**Heavy-lift cargo drone: product brief**

**Who needs it, and why**
- A regional supply operator serves hill posts and work sites that trucks reach slowly or not at all.
- It needs a battery-powered multirotor that takes dense loads (spares, tools, water) over short hops.
- The operator's own workshop builds and repairs the craft: 20 a year, in small lots.

**Lift and endurance**
- Cargo: 50 kg, in a soft bag of at least 20 litres under the body.
- Hover with full cargo: 0.13 hours.
- Supply: 44.4 V, to suit the operator's chargers; 17 kW in loaded hover.

**Safety**
- It still hovers with full cargo after any one motor stops.
- A failed pack or power lead stops no more than one motor.
- The crew can cut all drives by a button on the craft and by radio, without the flight computer.

**Size and mass**
- Turning rotors stay within a 2.7 m circle, the clear area of the landing pads.
- Parked, it fits a trailer 2.1 m wide.
- At most 55 kg without cargo, so that four people can lift it.

**Use and environment**
- -5 to 45 °C, steady rain, dust, rough ground.
- Trailer jolts of 5 g with the batteries in place.
- Two people change all batteries in five minutes, without tools.
- A damaged arm, with all it carries, is changed on site in 15 minutes, without soldering.
- A hard sideways landing damages only a cheap part that can be changed on site.

**Cost**
- At most €20,000 a craft for made and bought parts.

The designer's answer:

**What 50 kg asks of the rotors**

I budget 43.7 kg for the craft and 50 kg for cargo, and size the lift for 98 kg, which leaves 4.3 kg for growth. Weight is then 98 × 9.81 = 961 N. Loaded hover at 17 kW for 0.13 h takes 2.2 kWh.

**Sixteen rotors in a 2.7 m circle**

Sixteen 610 mm rotors in one flat ring, 681 mm apart, would span 4.1 m. Eight single rotors would fit if each were about 0.7 m across, but each would have to hover at 120 N, and one stopped motor would leave its corner with no lift at all.

So I stack the rotors in eight pairs on a 1,780 mm circle. Neighbouring discs clear each other by 681 - 610 = 71 mm, and the span is 2,390 mm. The two rotors of a pair turn opposite ways, 268 mm apart. The price is that each lower rotor works in the upper one's wake, and has to turn faster for the same torque.

**Torque without gears**

Each rotor sits directly on an outer-rotor motor of 150 rpm/V, which gives 0.064 N m an ampere. Loaded hover needs an estimated 1.9 N m, at 4,450 rpm above and 4,900 rpm below. The motor is rated at 2.1 N m and peaks at 3.3 N m. Full speed, 5,500 rpm, takes up to 2.9 N m, so it is for short bursts only. I estimate full thrust at 1.4 times take-off weight, or 1.3 times with one motor stopped. The strongest motor then pulls 116 N.

Two 698 bearings carry each shaft. A screw clamps their inner rings on a spacer, so the shaft is held against thrust both ways: the upper bells are pulled off their bases, the lower ones pushed on.

**Blades that clear the way to the batteries**

With 1.87 m over the tip lamps, the arms can stay fixed and still fit the trailer. Rigid blades parked crosswise would fit too, but would fence off the battery bays. Folding blades lie side by side toward the body and leave 0.6 m free between neighbouring motors. Each turns on a 6 mm shoulder bolt, held in both the hub and a plate above it. At full speed a 36 g blade, centred 130 mm out, pulls 0.036 × 0.13 × 576² = 1.55 kN.

**Arms that unplug themselves**

Each motor has its own 30 × 1 mm tube in 6061. At the collar's mouth, 498 mm from the motor, 116 N makes 58 N m; on a section modulus of 639 mm³ that is 90 MPa. The same tubes in carbon would save about 1.1 kg a craft. The mass budget doesn't call for that, so the cost aim decides for aluminium.

A plate ties the two tips together. At the root, each tube slides into a liner held by two clamps 72 mm apart. The outer clamp takes 116 × 646 / 72 = 1.04 kN. One cross bolt with a wing nut fixes the arm and draws a slit collar tight on it. A plug in the tube's root meets a floating socket as the arm goes home, so a station comes off by two wing nuts, once any sling on it is unbuckled.

**A frame inside a loose skin**

Two laser-cut 7075 decks, 165 mm apart, take the arms' bending as push and pull: about 2 × 116 × 658 / 165 = 0.93 kN a station where they meet the bulkheads. Ribs, milled saddles and eight bulkheads join them.

The skin could carry load as a laminate, but hand lay-up costs too much labour for the price aim, and an injection mould for a 710 mm body can't pay at 20 a year. I rotationally mould it in polypropylene, 3 mm thick, and rout the openings. The process asks for round corners. Polypropylene grows about 0.9 mm at the lobes over 25 K, so the shell touches collars and bays only through rubber and foam. The collar grommets leave 2 mm each way.

**One pack for each motor**

A common supply could lose every motor to one short circuit, and eight large packs would lose a pair at a time. Sixteen 12-cell, 4 Ah packs each feed one motor through their own fuse and switch: 16 × 44.4 × 4 = 2.84 kWh, of which the required hover uses 78 %. Two distribution boards serve the upper and lower motors.

The packs lie in eight printed bays, two to a bay, in the recesses between the arms. Foam presses each pack into its pocket, and a strap with a quarter-turn catch holds both packs in.

The boards' switches are open unless current flows in one of two run loops. Each loop has its own supply, and passes through the arming button and the radio stop receiver. Either of these opens both loops without the autopilot.

**Bag, legs and ground**

The bag hangs on two slings from opposite lower arms, close to their roots, about 50 mm above the ground. Six legs stand under six of the eight stations; the two open sides let the bag in. With two slings alone, one failed sling or root would tip the bag and leave all 50 kg on the other. So a back-up sling runs from each end of the bag to the lower arm on that open side, and is buckled just slack once the bag is in. If these two ever held the whole load, each would pull 245 / 0.67 = 366 N, against the webbing's 2.5 kN, plus the jerk of the catch. The 22 × 1.5 mm leg is meant to give first: 464 mm³ × 240 MPa / 337 mm = 330 N sideways at the foot. A wing nut frees it. Hollow rubber feet soften the touchdown.

**Processes for twenty craft, but 320 arms**

Sheet parts are laser-cut, which needs no tools. Root clamps, hubs and controller cases are milled; tubes are sawn and drilled in jigs. Bays and root inserts are printed in ASA, shaped to stand without support. Roof panel and lid are formed in ABS. The shell, the formed panels and the feet need moulds or formers, and the motor clamps and leg sockets are cut from extruded profiles, which need dies. Motor windings, magnets, controllers, packs, blades, avionics, bag and connectors are bought.

**Wires, assembly and service**

Power and signals run inside the arm tubes, on either side of a web that keeps them off the cross bolt. The harness has 20 mm of slack at the tip, where it plugs into the controller. Four screws free a motor and its controller.

The frame is built first and the shell raised round it. Liners, bays, legs and boards follow, then the hatch, the arms, the roof, the avionics shelf and the lid. Rotors, packs and bag come last. The lid's leads lie in loops, so it lifts 150 mm while plugged in.

**Check against the brief**

- Cargo 50 kg: to be tested; the lift is an estimate. Bag: met, about 23 litres inside.
- Hover 0.13 h at 17 kW: to be tested; the energy is there, with 22 % left. 44.4 V: met.
- Hover with one motor stopped: to be tested; 1.3 times weight estimated.
- One pack or power lead stops one motor: met for electrical faults, missed for a burning pack. It could take its neighbour in the bay, which feeds the same station. Printed ASA would soon melt, so each pocket needs a fireproof lining and each lead beside it a fireproof sleeve. Their material and thickness have to be worked out by burning packs in trial bays, and may make the bays larger.
- Stop by radio: provided, to be tested. Stop by button: missed. The button is on the lid, inside the ring of rotors, so while they turn only the radio stop is safe to use. A second button in both run loops must sit outside the 2.39 m rotor circle, on a boom that folds for the trailer, with a screen between hand and blades and a collar that keeps a knock in flight from stopping every motor. Where the boom is fixed, and how both loops' leads reach its button, has to be worked out.
- Rotor circle 2.7 m: met, 2.39 m. Trailer 2.1 m: met, 1.87 m with blades folded.
- Mass 55 kg: not shown. The 43.7 kg is a budget, without the second button, linings and sleeves. The weights of all parts and wires have to be added up; above 48 kg, lift, hover time and motor torque must be worked out anew.
- Temperature: the shell's movement fits its gaps, as the lobes grow along the collars, and across them 0.5 mm of upward growth and 0.8 mm of moulding tolerance make 1.3 of the 2 mm; the rest, with rain, dust and rough ground, to be tested.
- 5 g jolts, five-minute battery change, 15-minute arm change, sideways landing: to be tested.
- €20,000: not costed. Workshop hours, materials and suppliers' prices still have to be totalled.

Some weak spots remain. Hover uses 90 % of the motors' rated torque, so hot days need care. If they overheat in a test at 45 °C, also with one stopped, they need larger stators, which cost mass. Sixteen packs mean sixteen power plugs at each change. The aluminium tubes and plates may use up the whole growth allowance; carbon tubes would then win back 1.1 kg. All the cargo hangs on two arm roots, and it isn't yet proven that the back-up slings catch the bag if a sling or root lets go.

The model that follows doesn't have the second button, the pockets' linings or the leads' sleeves yet. Its release waits for them, for the totals of mass and cost, for every test in the list, a burning pack included, and for two more: the back-up slings with 50 kg, and the hot motors.

design.py (build123d, millimetres) builds the pieces and their assembly, and ends with product, the parts list, where each made piece names the folder of its shop programs. Its other words: bodies: what moves as one, the first standing still; joins: how the copies of a body hold; joints: a tree, each at 0 in the pose drawn; after: joints that move first; holds_by: the pair that keeps a setting, or hand, or load; stops: copies that meet at the end of a range; cables: drawn only; order: each copy with the way it comes from, and how far; show: about six seconds of the product at work; carries: the load of its use; yearly: how many are made in a year; spec: the ratings, loads, sizes and flows of such a product; drives: what moves each axis; tools: tool points with their payload; balances: it walks, flies, swims or balances. Part 1 of 4:

FILE: design.py
"""Heavy-lift cargo drone: eight arm pairs, sixteen coaxial rotors, sixteen packs in the lobed body, a bag slung between six legs."""

import functools
import math

from build123d import *


# ---- Layout
STATIONS = [45 * k for k in range(8)]
BAYS = [a + 22.5 for a in STATIONS]
NOSE = 157.5
SLUNG = [270, 90, 0, 180]  # the lower arms that carry the bag, then the two that catch it if a sling or root lets go
LEGS = [45, 90, 135, 225, 270, 315]
MOTOR_R = 890
LOW_Z, ARM_GAP = 445, 125
UP_Z, MID_Z = LOW_Z + ARM_GAP, LOW_Z + ARM_GAP / 2
UPPER_ANGLES = [345, 340, 320, 228, 258, 320, 313, 336]
LOWER_ANGLES = [317, 215, 210, 248, 228, 17, 285, 340]
CLEAR = {2.5: 2.9, 3: 3.4, 4: 4.5, 8: 9}  # clearance holes for M2.5 to M8; every screw that stays in metal is set with thread locker
PITCH = {2.5: 0.45, 3: 0.5, 4: 0.7, 5: 0.8, 8: 1.25}
LEAD_IN, WASHER_T, WAVE_T, PAINT_T = 0.4, 0.8, 0.5, 0.04

# ---- Shell, top panel and hatch
LOBE_R, LOBE_W = 355, 68
RECESS_R, RECESS_W = 275, 120
WALL, CORNER_FILL = 3, 0.4  # corners come out thicker than the wall
CORNER_R, CREASE_R, CHINE_R = 5, 3, 4.5  # a rotational mould needs round corners
BELLY_Z, BELLY_R, BELLY_RISE, BELLY_OUT = 383, 200, 21, 365
TOP_Z, PANEL_SHEET, PANEL_T = 618, 2.5, 2.4  # the sheet thins as it is formed
RIM_Z = TOP_Z - PANEL_T
LAP_H, LAP_DRAFT, LAP_GAP = 11, 3, 1.5  # the top panel's edge is turned down over a neck on the shell, flush with the wall, and slides on foam tape
LAP_CORNER_R, LAP_EDGE_R, LAP_INNER_R = 7, 5, 3
NECK, NECK_CORNER_R, NECK_Z, SHOULDER_H = 6, 4, TOP_Z - LAP_H + 0.5, 5  # the shoulder slopes, and sheds the rain
SHOULDER_Z = NECK_Z - SHOULDER_H
TAPE_T, LAP_TAPE_W, BAY_TAPE_W = 5, 8, 9  # foam tape, squeezed by 30 % under the lap and round the bays
ROOF_FOOT, ROOF_SLOPE, ROOF_OPEN = 213, 9, 120
HATCH_OPEN, HATCH_SIZE, HATCH_T, HATCH_SCREW_R = 250, 165, 2, 145
WEEP_D, WEEP_R, BELLY_KEY_HOLE = 6, 118, 7  # drains in the hatch, which is the lowest point, and the key's way to the lower root clamps
GASKET_T, GASKET_GAP, SPIGOT_D, SPIGOT_HOLE = 3, 2, 7, 9  # hatch and lid are screwed down on the posts' spigots, round which belly and roof float
SEAM, CATCH_PLAY, DRAIN = 0.3, 0.2, 2  # play round the sockets, the catches and the legs
# The shell is moulded to 0.8, takes up no water, and moves 1.1 at the lobes over 30 K. It touches collars and bays only through rubber and foam
COLLAR_HOLE, GROMMET_LIP, GROMMET_T, BAY_PLAY = 40.5, 1.75, 0.75, 3.5  # M40 grommets, whose membrane leaves a collar 2 mm each way
WINDOW_R = 3

# ---- Lid and antennas
LID_SIZE, LID_T, LID_GAP, LID_SCREW_R = 181, 2, 1.4, 140
LID_KEY = 20  # one rear screw stands aside, so that the lid and its compasses fit one way only
CROWN_Z, CROWN_R, DOME_SLOPE, CROWN_BLEND, FOOT_BLEND = 670, 55, 25, 40, 25
EDGING_LIP, EDGING_GRIP, EDGING_NOSE = 1.3, 6, 2
SEAL_IN, SEAL_W, SEAL_T = 150, 10, 2  # squeezed to the height of the roof posts' spigots
MAST_X, MAST_Y, MAST_H, MAST_RAKE = 4, 37, 65, 16  # masts, antennas and button are bedded in sealant
MAST_FOOT, MAST_SCREW_X, MAST_BORE, MAST_TOP_D = (30, 15, 5), 10.5, 4, 28
MAST_SLEEVES = (22, 48)  # the stem shows between two sleeves
PUCK_D, PUCK_H, PUCK_RIM, PUCK_CAP_D, PUCK_WINDOW = 47, 7.5, 5.5, 22, (6, 3.5)
ROD_R, ROD_L, ROD_KNEE, SMA_HOLE = 96, 104, 7, 6.5  # SMA bulkhead socket
BUTTON_R, BUTTON_HOLE = 78, 7

# ---- Battery bays
PACK = (164, 54, 56)
POCKET_W, POCKET_H, POCKET_Z, BAY_WALL = 58, 60, 31.5, 1.6  # room for a pack that is 2 over size, or swollen
BAY_W, BAY_H = POCKET_W + 2 * BAY_WALL, 2 * POCKET_Z + POCKET_H + 2 * BAY_WALL
MOUTH_RIM, MOUTH_PROUD = 2, 3
BAY_IN, BAY_END = 107, 5
PAD_W, PAD_T, PAD_L = 20, 6, 150  # foam on each pocket's end, roof and left side presses the pack into the other corner
PACK_ROOM = POCKET_H - PACK[2]
PACK_IN = BAY_IN + BAY_END + PACK_ROOM
PACK_OUT = PACK_IN + PACK[0]
PULL_TAB, PULL_TAB_OUT = (0.6, 16, 85), 25
SOCKET_Y, SOCKET_SCREW_Z, SOCKET_PLATE = 48, 12.5, (18, 36, 2)
XT60_W, XT60_H, XT60_PINS, XT60_R = 8.2, 15.6, 7.2, 2  # XT60E panel socket
STRAP_W, STRAP_T, STRAP_X, PIVOT_HOLE, KNUCKLE_D = 14, 3, 9, 3.3, 8
STRAP_FOAM = (6, 110)  # squeezed by a third against the packs
HINGE_Z, HINGE_OUT, CATCH_Z, STRAP_KNEE = 74, 8, 76, 60
CATCH_D, CATCH_FLATS, CATCH_L, CATCH_FLANGE, CATCH_PLATE = 12, 10.8, 10, 1.4, 3  # the quarter-turn catch's receptacle, M12 x 1
STUD_D, STUD_PIN, CUP_NECK, CUP_H = 4, (1.5, 7.6), 8, 4.5
HINGE_BASE_W, HINGE_BASE_T, HINGE_HEEL, HINGE_SCREW, CHEEK_T = 39, 3, 8, (14.5, 2), 2.8
PIVOT_GAP = 0.6  # for a wave washer each side, whose friction keeps the strap where it is put
HEEL_T = 2 * HINGE_OUT - STRAP_X - STRAP_T
FORK_X = STRAP_W / 2 + PIVOT_GAP + CHEEK_T
CAMERA, CAMERA_Z, CAMERA_SCREW, CAMERA_HOLE, CAMERA_FOOT_T = (77, 33, 24), 101, (13, 72), 7, 3
CAMERA_LAMP_AT, CAMERA_LAMP_D, CAMERA_LAMP_T, CAMERA_HOOD_D, CAMERA_BROW = (25, 1), 14, 2.5, 21, 8
CAMERA_LEAD_Z = CAMERA_Z - 11
BLANK_AT, BLANK_D, BLANK_HOLE = (48, 88), 14, 10  # a domed plug on each side of the camera

# ---- Inner frame
# The decks take the arms' bending as pull and push, 1 kN a station
DECK_T, DECK_TIP, DECK_HUB, SPOKE_W, KEY_HOLE = 2, 325, 243, 58, 5
POST_RS, POST_W, POST_T, POST_WINDOW = (244, 316), 52, 12, (32, 66)
CAP_H, SPLIT, CLAMP_SCREW_Y, CLAMP_SEAT, CLAMP_SINK_D, CLAMP_THREAD, DECK_SCREW_Y = 20, 0.5, 21, 12, 7.5, 9, 12
FLOOR_Z, CEILING_Z = LOW_Z - CAP_H, UP_Z + CAP_H
FRAME_H = CEILING_Z - FLOOR_Z
RIB_IN, RIB_SCREW_Z, TAB_XS, TAB_L, TAB_PLAY = 160, 22, (178, 218), 18, 0.4
BULKHEAD_R, BULKHEAD_W, BULKHEAD_TAB_Y = 232, 128, 45
SPACER_AF = 10
SPACER_R = BAY_IN - SPACER_AF / 2
FLOOR_POST_D, FLOOR_POST_L, SPIGOT_L, POST_THREAD = 12, FLOOR_Z - DECK_T - BELLY_Z + GASKET_GAP, WALL + GASKET_GAP, 10
LINER_D, LINER_WALL, LINER_IN, LINER_OUT, LINER_NOTCH = 33, 1.4, 234, 374, (4, 6)
BUSH_FLANGE, BUSH_L, BUSH_PLAY, BUSH_LUG_L = 2, 6, 0.15, 3.5

# ---- Arms
TUBE_D, TUBE_WALL = 30, 1
COLLAR_D, COLLAR_OUT, COLLAR_PLAY, CROSS_R, CROSS_HOLE = 35, 392, 0.1, 368, 4.2
COLLAR_SEAM_R, COLLAR_SEAM = 379, (0.9, 0.4)
COLLAR_SLIT, COLLAR_SLIT_R = 2, 356  # underneath: the wing nut draws the collar tight on its arm
INSERT_D, INSERT_WALL, INSERT_FLANGE, INSERT_WEB = 27.7, 1.2, 2, (8, 16)
PLUG_D, PLUG_FLAT, PLUG_L, PLUG_FLANGE, PLUG_NOSE, PLUG_KEY = 20, 7.5, 14, (26, 1.5), (14, 14), 1.5  # each arm plugs itself in as it is pushed home
RECEPTACLE_L, RECEPTACLE_THREAD, RECEPTACLE_NUT, MATE_LEAD_IN = 18, 18, (24, 4), 1.2  # M18 x 1
FLOAT, END_FLOAT, MATE_GAP = 0.8, 0.3, 2  # the socket floats 0.8 and 7 degrees each way; the flanges stay apart, so only the cross bolt places the arm
CLAMP_L, CLAMP_D, CLAMP_TOP, FLANGE_T = 66, 35, 17, 4
EAR_W, EAR_L, EAR_DROP, SLIT, PINCH_Z, PINCH_XS = 13, 50, 27.5, 1.5, 22.5, (-16, 0, 16)  # the pinch screws, at 0.8 N m, put 100 MPa into the tube's 48 mm of whole wall
SCALLOP_D, SCALLOP_XS = 6, (-8, 8)
MOUNT_PITCH, MOUNT_WINDOW, MOUNT_WINDOW_Y = (30, 36), 9, 17  # the motor screws and their key pass the tube
DRIVE_PLUG_D, DRIVE_PLUG_ZS, DRIVE_NOSE = 14, (7, 13), (11, 8)  # the controller plugs into the arm's harness
WIRE_HOLE, GROMMET_D = DRIVE_PLUG_D + 1, DRIVE_PLUG_D + 3
TIP_SCREW_X, TIP_SINK_D, TIP_SINK, TIP_THREAD = 27, 6.92, 0.1, 7  # a countersunk screw under the case cover pins clamp, tube and lamp together
TUBE_IN, TUBE_OUT = LINER_IN + BUSH_L + 2 * PLUG_FLANGE[1] + MATE_GAP + INSERT_FLANGE, MOTOR_R + CLAMP_L / 2
STRUT_W, STRUT_T, STRUT_END = 44, 2, 4.5
CASE_L, CASE_W, CASE_H, CASE_WALL, CASE_R, COVER_T = 92, 42, 12, 2.5, 4, 1
CASE_X, CASE_Z = (CLAMP_L - CASE_L) / 2, CLAMP_TOP + COVER_T
FIN_L, FIN_H, FIN_PITCH, FIN_GAP, FIN_GAPS = 19, 7, 7, 4, 5
POCKET_R, BOSS_W, COVER_SCREW, COVER_THREAD = 3.5, 8, (-54, 16), 6.5
PHASE_X, PHASE_PITCH, PHASE_PIN, PHASE_PLUG, PHASE_GAP = -20, 6.5, (3.5, 8), (19, 6, 4), 1  # the motor plugs into its controller as it is set on the case
SLEEVE_T, SLEEVE_SQUEEZE = 1.5, 0.25  # the plug floats in a rubber sleeve, which seals in the case's roof
LAMP_D, LAMP_L, LAMP_RIM, LAMP_LUG, LAMP_SPIGOT = 32, 13, 7, (24, 15), 12

# ---- Motor, 6218 outer rotor; heights from the tube's axis
MOTOR_D, BASE_Z, BASE_PAD_D, BASE_RIM_Z, BASE_TOP = 72, CASE_Z + CASE_H, 50, 33.5, 35.5
VENTS, VENT_W, VENT_IN, VENT_OUT = 18, 4, 27, 34
STATOR_D, STATOR_BORE, STATOR_Z, STATOR_H, STATOR_STOP_D, SLOTS = 62, 25, 37.5, 18, 28, 24
STATOR_TOP = STATOR_Z + STATOR_H
SHAFT_D, BEARING_D, BEARING_W, INNER_RING_D, BEARING_STOP_D = 8, 19, 6, 11.5, 16.5  # 698 bearings
BEARING_SEAT = BEARING_D - 0.01  # M7
BEARING_ZS = (35, STATOR_TOP - BEARING_W)
RING_Z, RING_BORE, RING_SEAT_D, SKIRT_Z, MAGNETS, AIR_GAP = 36.3, 67.5, 70, 51.5, 28, 0.4
BELL_RIM_Z, BELL_TOP, BELL_FLAT_D, BELL_BOSS_D = 58, 61, 64, 30
BELL_BORE, BELL_NOSE_D, BELL_RELIEF = 8.5, 11.2, 1
COIL_ROOM = (34, STATOR_D + 2, 58.5)  # 1 mm clear of the teeth all round, and 3 above them
FAN_W, FAN_IN, FAN_Z = 6, 27, 56.5  # the ribs between the rim's vents draw air from the base's slots through the winding
SHAFT_HEAD_D, SHAFT_HEAD_H, PRESS = 11, 2, 0.03
SEAT_D, JOURNAL_D = BELL_BORE - 0.03, SHAFT_D - 0.01  # bonded in the bell, whose bore the journal passes freely; a push fit in the inner rings, which the shaft screw clamps with their spacer
SHAFT_Z, SEAT_Z = BEARING_ZS[0] + 0.3, STATOR_TOP + 0.5
RACE_SPACER = (SHAFT_D + 0.1, 11, BEARING_ZS[1] - BEARING_ZS[0] - BEARING_W)

# ---- Folding rotor, 24 x 8 inch
HUB_Z, HUB_W, HUB_T, HUB_PLATE_T, HUB_SCREW_X, HINGE_X = 62, 20, 5, 3, 9.5, 25
ROOT_W, ROOT_T, ROOT_L, FOLD = 18, 6, 22, 100
FRICTION_T, SPRING_GAP = 1.6, 0.7  # a nylon washer under each blade, and a wave washer on it
BOLT_D, BOLT_L, BOLT_HEAD, BOLT_THREAD = 6, 14, (10, 3), (5, 8)  # a shoulder bolt in double shear: a blade's 1.55 kN at full speed bends it with 150 MPa
HUB_BLOCK_H = FRICTION_T + ROOT_T + SPRING_GAP
BOLT_SINK = HUB_T + HUB_BLOCK_H + HUB_PLATE_T - BOLT_L
HUB_BLOCK_L = 2 * (HINGE_X - (ROOT_W / 2 - HUB_W / 2 * math.cos(math.radians(FOLD))) / math.sin(math.radians(FOLD)))  # its corners stop the folded blades
BLADE_Z, HUB_TOP = HUB_Z + HUB_T + FRICTION_T + ROOT_T / 2, HUB_Z + HUB_T + HUB_BLOCK_H
BLADE_ROWS = [(17, 16, 5.2, 0, 0, 0), (30, 20, 5.6, 5, 0, 1), (46, 34, 5.4, 16, 0, 3), (66, 48, 5, 20, 0, 4), (90, 53, 4.4, 17, 1, 4), (130, 49, 3.7, 13, 2, 4),
              (180, 40, 3, 10, 4, 4), (225, 30, 2.3, 8, 6, 4), (260, 20, 1.7, 7, 8, 4), (280, 8, 1.1, 6, 9, 4)]  # from the hinge: chord, thickness, twist, rise, camber in percent

# ---- Legs and bag
LEG_R, LEG_D, LEG_WALL, LEG_TOP, LEG_BOLT_Z = 280, 22, 1.5, 403, 364  # the leg bends first, at 330 N sideways, and is changed by its wing nut
LEG_SOCKET_L, LEG_SOCKET_D, LEG_BORE, LEG_FIN_T, LEG_FIN_R = 62, 30, LEG_D + 0.2, 10, 1.5
LEG_NOSE_Z, LEG_LEAD_IN = 337, 0.8
LEG_FIN = [(LEG_SOCKET_L / 2, 392), (24, 347), (16, LEG_NOSE_Z)]  # the fins' edge, from the belly down
BEARER, DOWEL, DOWEL_X = (POST_RS[1] - POST_RS[0] + POST_T, 34, 12), (4, 12), 22  # under both root clamps of a station
BEARER_Z = FLOOR_Z - DECK_T - BEARER[2]
FOOT_D, FOOT_H, FOOT_RIM = 70, 21, 3
FOOT_PLUG, FOOT_SOLE, FOOT_GIVE = 25, 7, 12  # the hollow rubber cone flattens to take a landing
BAG_Z, BAG_TILT, BAG_T, BAG_SEAM_Z, BAG_PIPING = 54, -4, 1, 36, (2, 4)
BAG_ROWS = [(0, 280, 0, 218, 45), (80, 280, 1, 226, 45), (140, 276, 7, 241, 45), (180, 260, 20, 243, 50), (200, 205, 46, 226, 55)]  # from the middle: width, bottom, top, corner
SLING_W, SLING_T, BUCKLE = 27, 1.5, (63, -235, 350)
SPOOL_D, SPOOL_BORE, SPOOL_FLANGE, SPOOL_LIP = 33, TUBE_D + 0.2, (42, 3), (39, 2)
SPOOL_L = SPOOL_FLANGE[1] + SLING_W + SPOOL_LIP[1]
SLING_R = COLLAR_OUT + SPOOL_FLANGE[1] + SLING_W / 2
SLING_RUNS = [  # each stop: a point, the way that the width lies, the width
    [((-16.6, -SLING_R, 451), (0, 1, 0), 25), ((-22, -SLING_R, 436), (0, 1, 0), 25), ((-45, -372, 424), (0.5, 0.8, 0.4), 30), ((-80, -275, 376), (1, 0.4, -0.2), 42),
     ((-140, -150, 300), (1, 0.4, -0.2), 46), ((-150, -105, 262), (1, 0.5, 0), 46)],
    [((16.6, -SLING_R, 451), (0, 1, 0), 25), ((22, -SLING_R, 436), (0, 1, 0), 25), ((45, -372, 424), (-0.2, 0.8, 0.6), 25), (BUCKLE, (0.3, 0.5, 0.9), 25),
     ((78, -150, 298), (0.6, 0.4, 0.7), 25), ((84, -105, 262), (0.8, 0.3, 0.4), 25)],
    [(BUCKLE, (0, 0.4, 1), 16), ((135, -150, 306), (0, 0.4, 1), 16), ((160, -100, 268), (0, 0.4, 1), 16)],
]
BACKUP_BUCKLE, BACKUP_SLOPE = (285, 0, 275), 38
BACKUP_RUN = [((SLING_R, 0, 430), (1, 0, 0), 25), ((SLING_R, 0, 412), (1, 0, 0), 25), ((388, 0, 380), (1, 0.5, 0), 25), ((360, 0, 342), (0.5, 0.8, 0), 25),
              ((330, 0, 310), (0, 1, 0), 25), ((240, 0, 240), (0, 1, 0), 25), ((160, 0, 225), (0, 1, 0), 25)]  # it sags, so that the main slings carry the bag

# ---- Boards and avionics
BOARD_SIZE, BOARD_T, BOARD_HOLE, BOARD_SCREW_R, STANDOFF_LS = 82, 2, 14, 76, (70, 20)
BOARD_ZS = (FLOOR_Z + STANDOFF_LS[0], FLOOR_Z + sum(STANDOFF_LS) + BOARD_T)  # back to back: the lower one faces the hatch, the upper one the lid
ARM_PLUG_R, PACK_PLUG_R, AUX_PLUG_R, BOARD_SOCKET_H = 57, 70, 14, 10.1
SIGNAL_PLUG, RIM_PLUG, PULSE_PLUG = (70, -15), (70, 17), (75.5, 17)
UPLINK_AT, PULSES_AT, RUN_LOOPS_AT = 315, 225, (90, 0)  # each way to a board has its own socket, far from the others
SHELF_R, WELL_R = 113, 92  # the shelf lifts out through the lid's opening, and the boards through the well under it
SHELF_KEY_R, SHELF_KEY_HOLE = 102, 6  # a screw head in the deck lets the shelf lie one way only
DECK_TOP = CEILING_Z + DECK_T
SHELF_Z = DECK_TOP + DECK_T
TRAY, DAMPER_AT, DAMPER_H, DAMPER_D, DAMPER_NECK = (114, 64, 2), (50, 26), 12, 14, 6  # 110 g on 4 N/mm: 30 Hz, against 75 Hz and more from the rotors
TRAY_Z = SHELF_Z + DAMPER_H
CARRIER, CUBE, PILOT_SCREW = (94.5, 44.3, 17.3), (38.4, 38.4, 22), (36, 16)
RADIO, REGULATOR, MODULE_SCREW_X = (44, 26, 13), (40, 22, 12), 14
RADIO_AT, REGULATOR_AT, VIDEO_REGULATOR_X, STOP_X, NODE_Y, RISER_Y, RISER_D = (42, 54), (-42, 52), 76, -76, 85, 54, 22
LOOP_R, MAST_LOOP_AT = 25, (-50, 60)  # each of the lid's five leads lies in a service loop, so that the lid lifts 150 mm while they are plugged in

UP = (Align.CENTER, Align.CENTER, Align.MIN)
DOWN = (Align.CENTER, Align.CENTER, Align.MAX)
OUTWARD = Rot(0, 90, 0) * Rot(0, 0, 90)  # z along the radius, y up
OVER = Rot(180, 0, 0)
MOUNT_HOLES = [(x * MOUNT_PITCH[0] / 2, y * MOUNT_PITCH[1] / 2) for x in (-1, 1) for y in (-1, 1)]
MOUNT_WINDOWS = [(x, math.copysign(MOUNT_WINDOW_Y, y)) for x, y in MOUNT_HOLES]
COVER_HOLES = [(COVER_SCREW[0], side * COVER_SCREW[1]) for side in (-1, 1)]
PHASE_PINS = [(PHASE_X, k * PHASE_PITCH) for k in (-1, 0, 1)]


def tan(degrees):
    return math.tan(math.radians(degrees))


def radial(azimuth, r=0, z=0, y=0):
    """A place whose x points outward at that azimuth."""
    return Rot(0, 0, azimuth) * Pos(r, y, z)


def corners(x, y):
    return [(i * x, j * y) for i in (-1, 1) for j in (-1, 1)]


def roof_z(r):
    """Height of the top panel's facets, r from the middle."""
    return TOP_Z + (ROOF_FOOT - r) * tan(ROOF_SLOPE)


def on_roof(azimuth, r):
    return radial(azimuth, r, roof_z(r)) * Rot(0, ROOF_SLOPE, 0)


def on_dome(azimuth, r):
    return radial(azimuth, r, CROWN_Z - (r - CROWN_R) * tan(DOME_SLOPE)) * Rot(0, DOME_SLOPE, 0)


def on_wall(azimuth, y=0, z=0, out=0):
    """A place on a recess, from the middle of its bay: x to the right, y up, z outward."""
    return radial(azimuth, RECESS_R + out, MID_Z + z, y) * OUTWARD


def strap_way(azimuth):
    """Straps hang from above; the one under the camera is hinged below."""
    return -1 if azimuth == NOSE else 1


def turned(*points):
    """A solid of revolution about z through (radius, z)."""
    with BuildPart() as solid:
        with BuildSketch(Plane.XZ):
            Polygon(*points, align=None)
        revolve(axis=Axis.Z)
    return solid.part


# ---------------------------------------------------------------- Body
def star(inset=0, corner=CORNER_R):
    """The body's plan: eight lobes with a recess between each two."""
    points = []
    for lobe, bay in zip(STATIONS, BAYS):
        points += [radial(lobe, LOBE_R, y=side * LOBE_W / 2).position for side in (-1, 1)]
        points += [radial(bay, RECESS_R, y=side * RECESS_W / 2).position for side in (-1, 1)]
    with BuildSketch() as plan:
        Polygon(*[(p.X, p.Y) for p in points], align=None)
        if inset:
            offset(amount=-inset, kind=Kind.INTERSECTION)
        fillet([v for v in plan.vertices() if Vector(v).length > LOBE_R - 20], corner)
        fillet([v for v in plan.vertices() if Vector(v).length < RECESS_R + 20], CREASE_R + inset)
    return plan.sketch


@functools.cache
def hull(inset, top):
    """The body's outer form, or the room inside it, with its neck up to that height."""
    floor, fill = BELLY_Z + inset, inset * CORNER_FILL
    shoulder = SHOULDER_Z - inset * math.tan(math.atan2(NECK, SHOULDER_H) / 2)
    wall, neck = star(inset, CORNER_R - fill), star(NECK + inset, NECK_CORNER_R - fill)
    with BuildPart() as body:
        add(turned((0, floor), (BELLY_R, floor), (BELLY_OUT, floor + BELLY_RISE), (BELLY_OUT, shoulder), (0, shoulder)))
        extrude(wall, shoulder, mode=Mode.INTERSECT)
        fillet(body.faces().filter_by(GeomType.CONE)[0].outer_wire().edges(), CHINE_R - fill)
        for z, plan in ((shoulder, wall), (shoulder + SHOULDER_H, neck)):
            with BuildSketch(Plane.XY.offset(z)):
                add(plan)
        loft(ruled=True)
        extrude(body.faces().sort_by(Axis.Z)[-1], top - shoulder - SHOULDER_H)
    return body.part


def wall_holes(azimuth):
    """(to the right, up, diameter) of the screw and cable holes in one recess."""
    way = strap_way(azimuth)
    holes = [(SOCKET_Y, z + dz, CLEAR[2.5]) for z in (-POCKET_Z, POCKET_Z) for dz in (-SOCKET_SCREW_Z, SOCKET_SCREW_Z)]
    holes += [(side * HINGE_SCREW[0], way * (HINGE_Z + HINGE_SCREW[1]), CLEAR[3]) for side in (-1, 1)]
    if azimuth == NOSE:
        holes += [(side * CAMERA_SCREW[0], CAMERA_SCREW[1], CLEAR[3]) for side in (-1, 1)] + [(0, CAMERA_LEAD_Z, CAMERA_HOLE)]
        holes += [(side * BLANK_AT[0], BLANK_AT[1], BLANK_HOLE) for side in (-1, 1)]
    return holes


def catch_section(play=0):
    """A thread with two flats, so that the receptacle can't turn in the wall."""
    with BuildSketch() as section:
        Circle(CATCH_D / 2 + play)
        Rectangle(CATCH_FLATS + 2 * play, 2 * CATCH_D, mode=Mode.INTERSECT)
    return section.sketch


def leg_section(play=0):
    """The leg socket's boss and its two fins."""
    with BuildSketch() as section:
        Circle(LEG_SOCKET_D / 2 + play)
        RectangleRounded(LEG_SOCKET_L + 2 * play, LEG_FIN_T + 2 * play, LEG_FIN_R + play)
        fillet([v for v in section.vertices() if abs(v.X) < LEG_SOCKET_D / 2 + play], LEG_FIN_R)
    return section.sketch


def bay_section(grow=0):
    with BuildSketch() as section:
        RectangleRounded(BAY_W + 2 * grow, BAY_H + 2 * grow, WINDOW_R + grow)
    return section.sketch


def deck_screws(stations, y=DECK_SCREW_Y):
    return [radial(a, r, y=side * y) for a in stations for r in POST_RS for side in (-1, 1)]


KEY_WAYS = deck_screws(STATIONS, CLAMP_SCREW_Y)  # a key reaches every root clamp's screws through its deck, and the lower ones through the belly


def make_shell():
    with BuildPart() as shell:
        add(hull(0, RIM_Z))
        add(hull(WALL, TOP_Z), mode=Mode.SUBTRACT)
        for azimuth in BAYS:
            with BuildSketch(Plane(on_wall(azimuth))):
                add(bay_section(BAY_PLAY))
                with Locations((0, -strap_way(azimuth) * CATCH_Z)):
                    add(catch_section(CATCH_PLAY))
                with Locations((SOCKET_Y, -POCKET_Z), (SOCKET_Y, POCKET_Z)):
                    RectangleRounded(XT60_W + 2 * SEAM, XT60_H + 2 * SEAM, XT60_R + SEAM)
                for y, z, d in wall_holes(azimuth):
                    with Locations((y, z)):
                        Circle(d / 2)
        extrude(amount=WALL + 1, both=True, mode=Mode.SUBTRACT)
        with Locations([radial(a, LOBE_R, z) * Rot(0, 90, 0) for a in STATIONS for z in (LOW_Z, UP_Z)]):
            Cylinder(COLLAR_HOLE / 2, 4 * WALL, mode=Mode.SUBTRACT)
        with BuildSketch(Plane.XY.offset(BELLY_Z)):
            Circle(HATCH_OPEN / 2)
            with PolarLocations(HATCH_SCREW_R, 8):
                Circle(SPIGOT_HOLE / 2)
            with Locations([radial(a, LEG_R) for a in LEGS]):
                add(leg_section(DRAIN))
            with Locations(KEY_WAYS):
                Circle(BELLY_KEY_HOLE / 2)
        extrude(amount=BELLY_RISE, mode=Mode.SUBTRACT)
    return shell.part


def octagon(size, corner=0):
    """Its flats face the lobes; size is from the middle to a flat."""
    with BuildSketch() as outline:
        RegularPolygon(size, 8, major_radius=False, rotation=22.5)
        if corner:
            fillet(outline.vertices(), corner)
    return outline.sketch


def pyramid(lift, foot=ROOF_FOOT + 20, peak=40):
    """All that lies under the top panel's facets, raised square to them by lift."""
    rise = lift / math.cos(math.radians(ROOF_SLOPE))
    with BuildPart() as solid:
        for size in (foot, peak):
            with BuildSketch(Plane.XY.offset(roof_z(size) + rise)):
                add(octagon(size))
        loft(ruled=True)
    return solid.part


@functools.cache
def panel_form(inset, below=0):
    """All that lies under the top panel's upper face, or under its lower one, down to the lap's edge or that far below it."""
    offset_at_foot = inset - below * tan(LAP_DRAFT)
    with BuildPart() as form:
        with BuildSketch(Plane.XY.offset(TOP_Z - LAP_H - below)):
            add(star(offset_at_foot, LAP_CORNER_R - offset_at_foot))
        extrude(amount=LAP_H + below - inset, taper=LAP_DRAFT)
        fillet(form.faces().sort_by(Axis.Z)[-1].edges(), LAP_INNER_R if inset else LAP_EDGE_R)
        add(pyramid(-inset))
    return form.part


LID_SCREWS = [on_roof(a, LID_SCREW_R) * Pos(0, 0 if a else LID_KEY) for a in STATIONS]


def make_top_panel():
    with BuildPart() as panel:
        add(panel_form(0))
        add(panel_form(PANEL_T, LAP_GAP), mode=Mode.SUBTRACT)
        extrude(octagon(ROOF_OPEN, 20), CROWN_Z, mode=Mode.SUBTRACT)
        with Locations(LID_SCREWS):
            Cylinder(SPIGOT_HOLE / 2, 4 * PANEL_T, mode=Mode.SUBTRACT)
    return panel.part


def make_lap_seal():
    """Stuck inside the top panel's lap; drawn at its free thickness, like the other foam pieces."""
    squeeze = PANEL_T + TAPE_T - NECK
    with BuildPart() as seal:
        with BuildSketch(Plane.XY.offset(NECK_Z)):
            add(star())
            add(star(NECK + squeeze, NECK_CORNER_R - squeeze), mode=Mode.SUBTRACT)
        extrude(amount=LAP_TAPE_W)
        add(panel_form(PANEL_T, LAP_GAP), mode=Mode.INTERSECT)
    return seal.part


def lid_form(inset):
    """All that lies under the lid's upper face, or under its lower one."""
    foot, crown = LID_SCREW_R + 10, CROWN_R - inset * tan(DOME_SLOPE / 2)
    top = CROWN_Z - inset
    low = top - (foot - crown) * tan(DOME_SLOPE)
    with BuildPart() as form:
        with BuildSketch(Plane.XZ) as dome:
            Polygon((0, low), (foot, low), (crown, top), (0, top), align=None)
            fillet(dome.vertices().group_by(Axis.Y)[-1].sort_by(Axis.X)[-1], CROWN_BLEND - inset)
        revolve(axis=Axis.Z)
        add(pyramid(LID_GAP + LID_T - inset))
        fillet(form.faces().filter_by(GeomType.CONE)[0].edges().filter_by(GeomType.BSPLINE), FOOT_BLEND + inset)
    return form.part


MASTS = [radial(NOSE, MAST_X, CROWN_Z, side * MAST_Y) for side in (-1, 1)]
RODS = [on_dome(NOSE + side * 90, ROD_R) for side in (-1, 1)]
BUTTON = on_dome(NOSE, BUTTON_R)
LID_HOLES = [*[(p * Pos(0, 0, LID_GAP + LID_T), CLEAR[4]) for p in LID_SCREWS], *[(p, SMA_HOLE) for p in RODS], (BUTTON, BUTTON_HOLE),
             *[(p * Pos(x, 0), d) for p in MASTS for x, d in ((-MAST_SCREW_X, CLEAR[3]), (0, MAST_BORE), (MAST_SCREW_X, CLEAR[3]))]]


def make_lid():
    with BuildPart() as lid:
        add(lid_form(0))
        add(lid_form(LID_T), mode=Mode.SUBTRACT)
        extrude(octagon(LID_SIZE, 4), CROWN_Z + 1, mode=Mode.INTERSECT)
        for place, d in LID_HOLES:
            with Locations(place):
                Cylinder(d / 2, 5 * LID_T, mode=Mode.SUBTRACT)
    return lid.part


def roof_band(inner, outer, low, high):
    """An eight-sided ring that follows the facets, from low to high above them."""
    with BuildPart() as band:
        add(pyramid(high))
        add(pyramid(low), mode=Mode.SUBTRACT)
        extrude(octagon(outer) - octagon(inner), CROWN_Z, mode=Mode.INTERSECT)
    return band.part


def make_lid_edging():
    """A rubber U section round the front half of the lid."""
    with BuildPart() as edging:
        add(roof_band(LID_SIZE - EDGING_GRIP, LID_SIZE + EDGING_NOSE, LID_GAP - EDGING_LIP, LID_GAP + LID_T + EDGING_LIP))
        add(roof_band(ROOF_OPEN, LID_SIZE, LID_GAP, LID_GAP + LID_T), mode=Mode.SUBTRACT)
        split(bisect_by=Plane((0, 0, 0), z_dir=radial(NOSE, 1).position))
    return edging.part


def make_lid_seal():
    return roof_band(SEAL_IN, SEAL_IN + SEAL_W, 0, SEAL_T)


def hatch_outline(hole, opening=0):
    with BuildSketch() as outline:
        add(octagon(HATCH_SIZE, 15))
        with PolarLocations(HATCH_SCREW_R, 8):
            Circle(hole / 2, mode=Mode.SUBTRACT)
        if opening:
            Circle(opening / 2, mode=Mode.SUBTRACT)
    return outline.sketch


def make_hatch():
    with BuildPart() as hatch:
        extrude(hatch_outline(CLEAR[4]), HATCH_T)
        with Locations((0, 0), *PolarLocations(WEEP_R, 8, BAYS[0])):
            Hole(WEEP_D / 2)
    return hatch.part


def make_hatch_gasket():
    with BuildPart() as gasket:
        extrude(hatch_outline(SPIGOT_HOLE, HATCH_OPEN), GASKET_T)
    return gasket.part


MAST_LEAN = -MAST_H * tan(MAST_RAKE)


def make_mast():
    """A raked, hollow stem between two sleeves, which flare into the foot and the receiver's seat."""
    (low, high), foot, seat = MAST_SLEEVES, MAST_FOOT[2], (MAST_TOP_D, MAST_TOP_D - 4)
    with BuildPart() as mast:
        with BuildSketch():
            SlotOverall(*MAST_FOOT[:2])
        extrude(amount=foot)
        for rows in ([(foot, 23, 14), (foot + 2, 18, 12.6), (foot + 5, 15, 12), (low, 15, 12)], [(low, 13, 9), (high, 13, 9)],
                     [(high, 15, 11), (MAST_H - 7, 15, 11), (MAST_H - 4, 18, 14), (MAST_H - 2, *seat), (MAST_H, *seat)]):
            for z, length, width in rows:
                with BuildSketch(Plane((MAST_LEAN * z / MAST_H, 0, z))):
                    SlotOverall(length, width)
            loft(ruled=True)
        with Locations(Rot(0, -MAST_RAKE, 0)):
            Cylinder(MAST_BORE / 2, 3 * MAST_H, mode=Mode.SUBTRACT)
        with Locations((-MAST_SCREW_X, 0), (MAST_SCREW_X, 0)):
            Cylinder(2, 2 * foot + 1, mode=Mode.SUBTRACT)  # M3 heat-set inserts
    return mast.part


# ---------------------------------------------------------------- Battery bays
def make_bay():
    """Two pockets, one above the other; z runs outward from the closed end."""
    length = RECESS_R + MOUTH_PROUD - BAY_IN
    with BuildPart() as bay:
        for z, grow in ((0, 0), (length - MOUTH_PROUD, 0), (length - MOUTH_PROUD + MOUTH_RIM, MOUTH_RIM), (length, MOUTH_RIM)):
            with BuildSketch(Plane.XY.offset(z)):
                add(bay_section(grow))
        loft(ruled=True)
        with BuildSketch(Plane.XY.offset(BAY_END)):
            with Locations((0, -POCKET_Z), (0, POCKET_Z)):
                RectangleRounded(POCKET_W, POCKET_H, WINDOW_R - BAY_WALL)
        extrude(amount=length, mode=Mode.SUBTRACT)
        chamfer([e for w in bay.faces().sort_by(Axis.Z)[-1].inner_wires() for e in w.edges()], 0.8)
        with Locations((0, -POCKET_Z, BAY_END), (0, POCKET_Z, BAY_END)):
            CounterSinkHole(CLEAR[4] / 2, 4.8, counter_sink_angle=90)
    return bay.part


def make_bay_seal():
    """Stuck round a bay, behind its mouth; z = 0 is the wall."""
    with BuildPart() as seal:
        extrude(bay_section(TAPE_T) - bay_section(), -BAY_TAPE_W)
    return seal.part


def strap_outline():
    """Lies across both packs; x runs outward from the wall, y up from the bay's middle."""
    bar, foot, knee = STRAP_X, CATCH_FLANGE, STRAP_KNEE
    toe, end = knee + bar - foot, CATCH_Z + STRAP_W / 2
    with BuildSketch() as side:
        Polygon((bar, HINGE_Z), (bar, -knee), (foot, -toe), (foot, -end), (foot + STRAP_T, -end), (foot + STRAP_T, -toe - 1.2),
                (bar + STRAP_T, -knee - 1.2), (bar + STRAP_T, HINGE_Z), align=None)
        with Locations((HINGE_OUT, HINGE_Z)):
            Circle(KNUCKLE_D / 2)
        fillet([v for v in side.vertices() if -CATCH_Z < v.Y < HINGE_Z - 1], 3.5)
    return side.sketch


def make_strap():
    with BuildPart() as strap:
        extrude(strap_outline(), STRAP_W / 2, both=True)
        with Locations((HINGE_OUT, HINGE_Z)):
            Cylinder(PIVOT_HOLE / 2, STRAP_W, mode=Mode.SUBTRACT)
        with Locations(Pos(0, -CATCH_Z) * Rot(0, 90, 0)):
            Cylinder(CUP_NECK / 2, 4 * STRAP_T, mode=Mode.SUBTRACT)
    return strap.part


def make_strap_hinge():
    """A fork on a wide base, with a screw each side; the open strap lies on its heel."""
    with BuildPart() as hinge:
        with Locations((0, -KNUCKLE_D / 2, 0)):
            Box(HINGE_BASE_W, KNUCKLE_D / 2 + HINGE_HEEL, HINGE_BASE_T, align=(Align.CENTER, Align.MIN, Align.MIN))
        fillet(hinge.edges().filter_by(Axis.Z), 2)
        with Locations((0, HINGE_HEEL, 0)):
            Box(2 * FORK_X, HINGE_HEEL - KNUCKLE_D / 2, HEEL_T, align=(Align.CENTER, Align.MAX, Align.MIN))
        with Locations([(side * HINGE_SCREW[0], HINGE_SCREW[1], HINGE_BASE_T) for side in (-1, 1)]):
            CounterSinkHole(CLEAR[3] / 2, 3.56, counter_sink_angle=90)
        for x in (-FORK_X, FORK_X - CHEEK_T):
            with BuildSketch(Plane.YZ.offset(x)):
                Rectangle(KNUCKLE_D, HINGE_OUT, align=(Align.CENTER, Align.MIN))
                with Locations((0, HINGE_OUT)):
                    Circle(KNUCKLE_D / 2)
                    Circle(PIVOT_HOLE / 2, mode=Mode.SUBTRACT)
        extrude(amount=CHEEK_T)
    return hinge.part


def make_socket_plate():
    with BuildPart() as plate:
        with BuildSketch():
            RectangleRounded(*SOCKET_PLATE[:2], 1.5)
            RectangleRounded(XT60_W + SEAM, XT60_H + SEAM, XT60_R, mode=Mode.SUBTRACT)
            with Locations((0, -SOCKET_SCREW_Z), (0, SOCKET_SCREW_Z)):
                Circle(CLEAR[2.5] / 2, mode=Mode.SUBTRACT)
        extrude(amount=SOCKET_PLATE[2])
    return plate.part


# ---------------------------------------------------------------- Inner frame
NOSE_WAY = Rot(0, 0, NOSE)
RADIOS = [NOSE_WAY * Pos(RADIO_AT[0], side * RADIO_AT[1]) for side in (-1, 1)]
REGULATORS = [NOSE_WAY * Pos(REGULATOR_AT[0], side * REGULATOR_AT[1]) for side in (-1, 1)]
VIDEO_REGULATOR, STOP_RECEIVER = (NOSE_WAY * Pos(x, 0) * Rot(0, 0, 90) for x in (VIDEO_REGULATOR_X, STOP_X))
PULSE_NODES = [NOSE_WAY * Pos(0, side * NODE_Y) for side in (-1, 1)]
MODULE_SCREWS = [p * Pos(side * MODULE_SCREW_X, 0) for p in (*RADIOS, *REGULATORS, *PULSE_NODES, VIDEO_REGULATOR, STOP_RECEIVER) for side in (-1, 1)]
DAMPERS = [NOSE_WAY * Pos(x, y) for x, y in corners(*DAMPER_AT)]
STANDOFFS = [radial(a, BOARD_SCREW_R) for a in BAYS[::2]]
SHELF_KEY = radial(0, SHELF_KEY_R)
ROOF_POST_L = (roof_z(LID_SCREW_R) - DECK_TOP) / math.cos(math.radians(ROOF_SLOPE))
ROOF_POST_FOOT = Pos(0, 0, -ROOF_POST_L) * Rot(0, -ROOF_SLOPE, 0)
ROOF_POST_FEET = [Pos(0, 0, -DECK_TOP) * p * ROOF_POST_FOOT for p in LID_SCREWS]
RISERS = [NOSE_WAY * Pos(0, side * RISER_Y) for side in (-1, 0, 1)]


def deck_outline():
    """What both decks share: hub, spokes, windows, the slots for ribs and bulkheads, and the holes for clamps, their key and the spacers."""
    with BuildSketch() as window:
        Polygon((128, -17), (224, -57), (224, 57), (128, 17), align=None)
        fillet(window.vertices(), 10)
    with BuildSketch() as deck:
        RegularPolygon(DECK_HUB, 8, major_radius=False)
        with PolarLocations(DECK_TIP / 2, 8):
            Rectangle(DECK_TIP, SPOKE_W)
        fillet(deck.vertices(), 5)
        with PolarLocations(0, 8, BAYS[0]):
            add(window.sketch, mode=Mode.SUBTRACT)
        with PolarLocations(195, 8):
            SlotOverall(68, 30, mode=Mode.SUBTRACT)
        with PolarLocations(sum(POST_RS) / 2, 8):
            SlotOverall(48, 30, mode=Mode.SUBTRACT)
        with Locations([radial(a, x, y=(POST_W + DECK_T) / 2) for a in STATIONS for x in TAB_XS]):
            Rectangle(TAB_L + TAB_PLAY, DECK_T + TAB_PLAY, mode=Mode.SUBTRACT)
        with Locations([radial(a, BULKHEAD_R + DECK_T / 2, y=side * BULKHEAD_TAB_Y) for a in BAYS for side in (-1, 1)]):
            Rectangle(DECK_T + TAB_PLAY, TAB_L + TAB_PLAY, mode=Mode.SUBTRACT)
        with Locations(KEY_WAYS):
            Circle(KEY_HOLE / 2, mode=Mode.SUBTRACT)
        with Locations(deck_screws(STATIONS) + [radial(a, SPACER_R) for a in BAYS]):
            Circle(CLEAR[4] / 2, mode=Mode.SUBTRACT)
    return deck.sketch


def make_lower_deck():
    """A hand reaches the lower board between the four lugs that carry it."""
    with BuildSketch() as well:
        Circle(WELL_R)
        with PolarLocations(WELL_R, len(STANDOFFS), BAYS[0]):
            SlotCenterToCenter(2 * (WELL_R - BOARD_SCREW_R), 20, mode=Mode.SUBTRACT)
    with BuildPart() as deck:
        with BuildSketch():
            add(deck_outline())
            add(well.sketch, mode=Mode.SUBTRACT)
            with PolarLocations(HATCH_SCREW_R, 8):
                Circle(CLEAR[4] / 2, mode=Mode.SUBTRACT)
            with Locations(STANDOFFS):
                Circle(CLEAR[3] / 2, mode=Mode.SUBTRACT)
        extrude(amount=DECK_T)
    return deck.part


def make_upper_deck():
    with BuildPart() as deck:
        with BuildSketch():
            add(deck_outline())
            Circle(WELL_R, mode=Mode.SUBTRACT)
            with Locations([Pos(p.position.X, p.position.Y) for p in ROOF_POST_FEET]):
                Circle(CLEAR[4] / 2, mode=Mode.SUBTRACT)
            with Locations(SHELF_KEY):
                Circle(CLEAR[3] / 2, mode=Mode.SUBTRACT)
        extrude(amount=DECK_T)
    return deck.part


def make_shelf():
    """Carries the avionics, and shares the spacers' screws with the upper deck."""
    with BuildPart() as shelf:
        with BuildSketch():
            Circle(SHELF_R)
            with Locations([radial(a, SPACER_R) for a in BAYS]):
                Circle(CLEAR[4] / 2, mode=Mode.SUBTRACT)
            with Locations(RISERS):
                Circle(RISER_D / 2, mode=Mode.SUBTRACT)
            with Locations(MODULE_SCREWS):
                Circle(CLEAR[3] / 2, mode=Mode.SUBTRACT)
            with Locations(DAMPERS):
                Circle(DAMPER_NECK / 2, mode=Mode.SUBTRACT)
            with Locations(SHELF_KEY):
                Circle(SHELF_KEY_HOLE / 2, mode=Mode.SUBTRACT)
        extrude(amount=DECK_T)
    return shelf.part


def make_rib():
    """Ties a station's two saddles to each other and to the decks; x is the radius, y the height."""
    inner, outer = POST_RS
    tip = outer + POST_T / 2
    with BuildPart() as rib:
        with BuildSketch() as side:
            with Locations(((RIB_IN + tip) / 2, 0)):
                Rectangle(tip - RIB_IN, FRAME_H - TAB_PLAY)
            fillet(side.vertices(), 3)
            with Locations([(x, 0) for x in TAB_XS]):
                Rectangle(TAB_L, FRAME_H + 2 * DECK_T)
            for left, right in ((RIB_IN + 10, inner - 10), (inner + 10, outer - 10)):
                with BuildSketch(mode=Mode.PRIVATE) as windows:
                    for way in (-1, 1):
                        Polygon((left, way * 5), (right - 8, way * 5), (left, way * 64), align=None)
                        Polygon((right, way * 13), (right, way * 72), (left + 8, way * 72), align=None)
                    fillet(windows.vertices(), 4)
                add(windows.sketch, mode=Mode.SUBTRACT)
            with Locations([(r, way * RIB_SCREW_Z) for r in POST_RS for way in (-1, 1)]):
                Circle(CLEAR[4] / 2, mode=Mode.SUBTRACT)
        extrude(amount=DECK_T)
    return rib.part


def make_bulkhead():
    """Stands between the decks from one station to the next, and carries a bay behind its mouth. It fits either way round; the packs' leads take two of its holes."""
    with BuildPart() as bulkhead:
        with BuildSketch():
            RectangleRounded(BULKHEAD_W, FRAME_H, 3)
            with GridLocations(2 * BULKHEAD_TAB_Y, 0, 2, 1):
                Rectangle(TAB_L, FRAME_H + 2 * DECK_T)
            add(bay_section(SEAM), mode=Mode.SUBTRACT)
            with GridLocations(2 * SOCKET_Y, POCKET_Z, 2, 3):
                Circle(RISER_D / 2, mode=Mode.SUBTRACT)
        extrude(amount=DECK_T)
    return bulkhead.part


SADDLE_H = ARM_GAP - 2 * SPLIT


def saddle_outline():
    with BuildSketch() as face:
        Rectangle(POST_W, SADDLE_H)
        with Locations((0, -ARM_GAP / 2), (0, ARM_GAP / 2)):
            Circle(LINER_D / 2, mode=Mode.SUBTRACT)
        RectangleRounded(*POST_WINDOW, 8, mode=Mode.SUBTRACT)
    return face.sketch


def make_saddle():
    """The inner halves of an upper and a lower root clamp in one piece; z runs along the arms."""
    with BuildPart() as saddle:
        extrude(saddle_outline(), POST_T / 2, both=True)
        with Locations([Pos(x * CLAMP_SCREW_Y, way * SADDLE_H / 2) * Rot(-90 * way, 0, 0) for x in (-1, 1) for way in (-1, 1)]):
            Hole(2, CLAMP_THREAD + 3)
        with Locations([Pos(POST_W / 2, way * RIB_SCREW_Z) * Rot(0, 90, 0) for way in (-1, 1)]):
            Hole(2, POST_T)
    return saddle.part


def cap_outline():
    with BuildSketch() as face:
        with Locations((0, SPLIT)):
            Rectangle(POST_W, CAP_H - SPLIT, align=(Align.CENTER, Align.MIN))
        Circle(LINER_D / 2, mode=Mode.SUBTRACT)
    return face.sketch


def make_clamp_cap():
    with BuildPart() as cap:
        extrude(cap_outline(), POST_T / 2, both=True)
        with Locations([Pos(x * CLAMP_SCREW_Y, CAP_H) * Rot(-90, 0, 0) for x in (-1, 1)]):
            CounterBoreHole(CLEAR[4] / 2, CLAMP_SINK_D / 2, CAP_H - CLAMP_SEAT)
        with Locations([Pos(x * DECK_SCREW_Y, CAP_H) * Rot(-90, 0, 0) for x in (-1, 1)]):
            Hole(2)
    return cap.part


def make_spacer():
    """Stands between the decks, and carries the closed end of a bay on one flat."""
    with BuildPart() as spacer:
        with BuildSketch():
            RegularPolygon(SPACER_AF / 2, 6, major_radius=False)
        extrude(amount=FRAME_H / 2, both=True)
        with Locations(Pos(0, 0, FRAME_H / 2), Pos(0, 0, -FRAME_H / 2) * Rot(180, 0, 0)):
            Hole(2, POST_THREAD + 3)
        with Locations([Pos(0, SPACER_AF / 2, way * POCKET_Z) * Rot(-90, 0, 0) for way in (-1, 1)]):
            Hole(2, SPACER_AF)
    return spacer.part


def make_floor_post():
    r, spigot, length = FLOOR_POST_D / 2, SPIGOT_D / 2, FLOOR_POST_L
    with BuildPart() as post:
        add(turned((0, 0), (spigot - LEAD_IN, 0), (spigot, LEAD_IN), (spigot, SPIGOT_L), (r, SPIGOT_L), (r, length - LEAD_IN), (r - LEAD_IN, length), (0, length)))
        with Locations(Pos(0, 0, length), Rot(180, 0, 0)):
            Hole(2, POST_THREAD + 3)
    return post.part

def make_roof_post():
    """Stands on the upper deck, square to its facet; the lid's screw holds the top panel down on its shoulder. z = 0 is the panel's face."""
    r, spigot, low = FLOOR_POST_D / 2, SPIGOT_D / 2, -ROOF_POST_L - FLOOR_POST_D
    with BuildPart() as post:
        add(turned((0, low), (r, low), (r, -PANEL_T), (spigot, -PANEL_T), (spigot, LID_GAP - LEAD_IN), (spigot - LEAD_IN, LID_GAP), (0, LID_GAP)))
        split(bisect_by=Plane(ROOF_POST_FOOT))
        with Locations(Pos(0, 0, LID_GAP), ROOF_POST_FOOT * OVER):
            Hole(2, POST_THREAD + 3)
    return post.part


def tube(d, wall, length):
    with BuildPart() as piece:
        with BuildSketch():
            Circle(d / 2)
            Circle(d / 2 - wall, mode=Mode.SUBTRACT)
        extrude(amount=length)
    return piece.part


def cross_hole(z, d=CROSS_HOLE):
    return Pos(0, 0, z) * Rot(90, 0, 0) * Cylinder(d / 2, 2 * COLLAR_D, mode=Mode.PRIVATE)


def keyed(d, flat, play=0):
    """A round section with one flat, that far from the axis."""
    with BuildSketch() as section:
        Circle(d / 2 + play)
        with Locations((flat + play, 0)):
            Rectangle(d, d, align=(Align.MIN, Align.CENTER), mode=Mode.SUBTRACT)
    return section.sketch


def make_liner():
    """The bored socket that an arm slides into; z runs outward, and x points down. It shares its collar's cross hole and slit.
    Its notches clock the end bush: the lower notch in an upper arm's liner, and the upper one in a lower arm's, which lies the other way up."""
    length, (notch_w, notch_l) = LINER_OUT - LINER_IN, LINER_NOTCH
    with BuildPart() as liner:
        add(tube(LINER_D, LINER_WALL, length))
        add(cross_hole(CROSS_R - LINER_IN), mode=Mode.SUBTRACT)
        with BuildSketch(Plane.YZ):
            with Locations((0, length)):
                SlotOverall(2 * (LINER_OUT - COLLAR_SLIT_R), COLLAR_SLIT, rotation=90)
        extrude(amount=LINER_D, mode=Mode.SUBTRACT)
        with BuildSketch(Plane.YZ):
            SlotOverall(2 * notch_l, notch_w, rotation=90)
        extrude(amount=LINER_D, both=True, mode=Mode.SUBTRACT)
    return liner.part


def make_end_bush():
    """Carries the arm's socket, which floats in its keyed bore. It leads the liner through the root clamps, and its lug lies in the liner's notch."""
    r, spigot = LINER_D / 2 - 2 * BUSH_PLAY, LINER_D / 2 - LINER_WALL - BUSH_PLAY
    with BuildPart() as bush:
        add(turned((0, -BUSH_FLANGE), (r - 1, -BUSH_FLANGE), (r, 1 - BUSH_FLANGE), (r, 0), (spigot, 0), (spigot, BUSH_L - LEAD_IN), (spigot - LEAD_IN, BUSH_L), (0, BUSH_L)))
        Box(r - BUSH_PLAY, LINER_NOTCH[0] - 2 * BUSH_PLAY, BUSH_LUG_L, align=(Align.MIN, Align.CENTER, Align.MIN))
        extrude(keyed(PLUG_D, PLUG_FLAT, FLOAT), 2 * BUSH_L, both=True, mode=Mode.SUBTRACT)
    return bush.part


# ---------------------------------------------------------------- Arms
COLLAR_IN = POST_RS[1] + POST_T / 2  # it stops on the outer root clamp
COLLAR_L, COLLAR_GRIP, COLLAR_BORE, COLLAR_SEAT = COLLAR_OUT - COLLAR_IN, LINER_OUT - COLLAR_IN, TUBE_D + COLLAR_PLAY, LINER_D + 2 * COLLAR_PLAY


def make_collar():
    """z runs outward, and x points down. It is bonded to its liner on the bench, with a pin through both cross holes."""
    r, bore, seat = COLLAR_D / 2, COLLAR_BORE / 2, COLLAR_SEAT / 2
    with BuildPart() as collar:
        add(turned((seat + 0.3, 0), (r - 0.3, 0), (r, 0.3), (r, COLLAR_L - 0.8), (r - 0.8, COLLAR_L), (bore + 0.8, COLLAR_L), (bore, COLLAR_L - 0.8),
                   (bore, COLLAR_GRIP), (seat, COLLAR_GRIP), (seat, 0.3)))
        with Locations((0, 0, COLLAR_SEAM_R - COLLAR_IN)):
            add(tube(COLLAR_D, COLLAR_SEAM[1], COLLAR_SEAM[0]), mode=Mode.SUBTRACT)
        add(cross_hole(CROSS_R - COLLAR_IN), mode=Mode.SUBTRACT)
        with BuildSketch(Plane.YZ):
            with Locations((0, COLLAR_L)):
                SlotOverall(2 * (COLLAR_OUT - COLLAR_SLIT_R), COLLAR_SLIT, rotation=90)
        extrude(amount=COLLAR_D, mode=Mode.SUBTRACT)
    return collar.part


def make_arm_tube():
    """z runs outward from the inner end. The wall is whole all round at both ends of the clamp."""
    with BuildPart() as arm:
        add(tube(TUBE_D, TUBE_WALL, TUBE_OUT - TUBE_IN))
        add(cross_hole(CROSS_R - TUBE_IN), mode=Mode.SUBTRACT)
        with BuildSketch(Plane.YZ):
            for x, d in ((0, WIRE_HOLE), (TIP_SCREW_X, CLEAR[3])):
                with Locations((0, MOTOR_R - TUBE_IN + x)):
                    Circle(d / 2)
        extrude(amount=-TUBE_D, mode=Mode.SUBTRACT)
    return arm.part


def make_root_insert():
    """Lines the arm's root, and carries its plug in a keyed seat. The cross bolt, which clocks it, goes through a solid web that backs the tube and walls the wires off from the thread"""
    r, bore, seat, flange, bolt = INSERT_D / 2, INSERT_D / 2 - INSERT_WALL, PLUG_D / 2 + BUSH_PLAY, TUBE_D / 2 - 0.2, CROSS_R - TUBE_IN
    apex, end = bolt - INSERT_WEB[1] / 2, bolt + INSERT_WEB[1] / 2
    with BuildPart() as insert:
        with BuildSketch(Plane.YZ):
            Polygon((-r, apex - r), (0, apex), (r, apex - r), (r, end), (-r, end), align=None)  # a pointed arch, which prints without support
        extrude(amount=INSERT_WEB[0] / 2, both=True)
        Cylinder(r - INSERT_WALL / 2, end, align=UP, mode=Mode.INTERSECT)
        add(turned((seat, -INSERT_FLANGE), (flange - LEAD_IN, -INSERT_FLANGE), (flange, LEAD_IN - INSERT_FLANGE), (flange, 0), (r, 0), (r, end - LEAD_IN), (r - LEAD_IN, end), (bore, end),
                   (bore, PLUG_L), (seat, PLUG_L - INSERT_FLANGE)))
        with BuildSketch(Plane.XY.offset(-INSERT_FLANGE)):
            Circle(seat)
            add(keyed(PLUG_D, PLUG_FLAT, BUSH_PLAY), mode=Mode.SUBTRACT)
        extrude(amount=PLUG_L)
        add(cross_hole(bolt, CLEAR[4]), mode=Mode.SUBTRACT)
    return insert.part


def clamp_section():
    """Ring, ears and flange, as extruded."""
    with BuildSketch() as section:
        Circle(CLAMP_D / 2)
        Rectangle(EAR_W, EAR_DROP, align=(Align.CENTER, Align.MAX))
        with Locations((0, CLAMP_TOP)):
            Rectangle(CASE_W, FLANGE_T, align=(Align.CENTER, Align.MAX))
            Rectangle(CASE_W, FLANGE_T, align=(Align.CENTER, Align.MIN), mode=Mode.SUBTRACT)
        fillet([v for v in section.vertices() if abs(math.hypot(v.X, v.Y) - CLAMP_D / 2) < 0.01 and 1 < abs(v.Y) < CLAMP_TOP - 0.1], 1)
        fillet(section.vertices().group_by(Axis.Y)[0], 1.5)
    return section.sketch


def make_motor_clamp():
    with BuildPart() as clamp:
        with BuildSketch(Plane.YZ):
            add(clamp_section())
            Circle(TUBE_D / 2, mode=Mode.SUBTRACT)
            Rectangle(SLIT, EAR_DROP, align=(Align.CENTER, Align.MAX), mode=Mode.SUBTRACT)
        extrude(amount=CLAMP_L / 2, both=True)
        with Locations([(side * (EAR_L + CLAMP_L) / 2, 0, STRUT_END - PINCH_Z) for side in (-1, 1)]):
            Box(CLAMP_L, CASE_W, EAR_DROP, align=DOWN, mode=Mode.SUBTRACT)
        with Locations([Pos(x, y, CLAMP_TOP - FLANGE_T) * Rot(0, 0, math.copysign(90, y)) for x, y in MOUNT_WINDOWS]):
            Cylinder(MOUNT_WINDOW / 2, CLAMP_D, align=DOWN, mode=Mode.SUBTRACT)
        with Locations([(x, y, CLAMP_TOP - FLANGE_T) for x, y in MOUNT_HOLES]):
            Cylinder(CLEAR[3] / 2, FLANGE_T, align=UP, mode=Mode.SUBTRACT)
        with BuildSketch():
            Circle(GROMMET_D / 2)
        extrude(amount=CLAMP_TOP, mode=Mode.SUBTRACT)
        with Locations([(side * TIP_SCREW_X, 0, CLAMP_TOP) for side in (-1, 1)]):
            CounterSinkHole(CLEAR[3] / 2, TIP_SINK_D / 2, FLANGE_T, 90)  # an upper clamp's tip screw takes one, a lower clamp's the other
        with Locations([Pos(x, 0, -EAR_DROP) * Rot(-90, 0, 0) for x in SCALLOP_XS]):
            Cylinder(SCALLOP_D / 2, 2 * EAR_W, mode=Mode.SUBTRACT)
        with Locations([Pos(x, 0, -PINCH_Z) * Rot(-90, 0, 0) for x in PINCH_XS]):
            Cylinder(CLEAR[3] / 2, EAR_W, align=UP, mode=Mode.SUBTRACT)
            Cylinder(1.5, EAR_W, align=DOWN, mode=Mode.SUBTRACT)
    return clamp.part


def make_strut():
    reach = ARM_GAP / 2 - PINCH_Z
    with BuildPart() as strut:
        with BuildSketch():
            RectangleRounded(STRUT_W, 2 * (reach + STRUT_END), 2)
            with Locations([(x, way * reach) for x in PINCH_XS for way in (-1, 1)]):
                Circle(CLEAR[3] / 2, mode=Mode.SUBTRACT)
        extrude(amount=STRUT_T)
    return strut.part


def case_outline():
    with BuildSketch() as outline:
        with Locations((CASE_X, 0)):
            RectangleRounded(CASE_L, CASE_W, CASE_R)
    return outline.sketch


def case_pocket():
    """The controller's room, narrowed between the motor screws."""
    with BuildSketch() as pocket:
        with Locations((CASE_X, 0)):
            Rectangle(CASE_L - 2 * CASE_WALL, CASE_W - 2 * CASE_WALL)
        with Locations([(x, y + math.copysign(BOSS_W / 2, y)) for x, y in MOUNT_HOLES]):
            SlotOverall(2 * BOSS_W, BOSS_W, rotation=90, mode=Mode.SUBTRACT)
        with Locations([(x - BOSS_W / 2, y + math.copysign(BOSS_W / 2, y)) for x, y in COVER_HOLES]):
            RectangleRounded(2 * BOSS_W, 2 * BOSS_W, BOSS_W / 2, mode=Mode.SUBTRACT)
        offset(amount=-POCKET_R)
        offset(amount=POCKET_R)
    return pocket.sketch


def phase_outline(grow=0):
    """The motor's plug, or that much round it."""
    with BuildSketch() as outline:
        with Locations((PHASE_X, 0)):
            SlotOverall(PHASE_PLUG[0] + 2 * grow, PHASE_PLUG[1] + 2 * grow, rotation=90)
    return outline.sketch


FIN_END = CASE_X - CASE_L / 2 + FIN_L
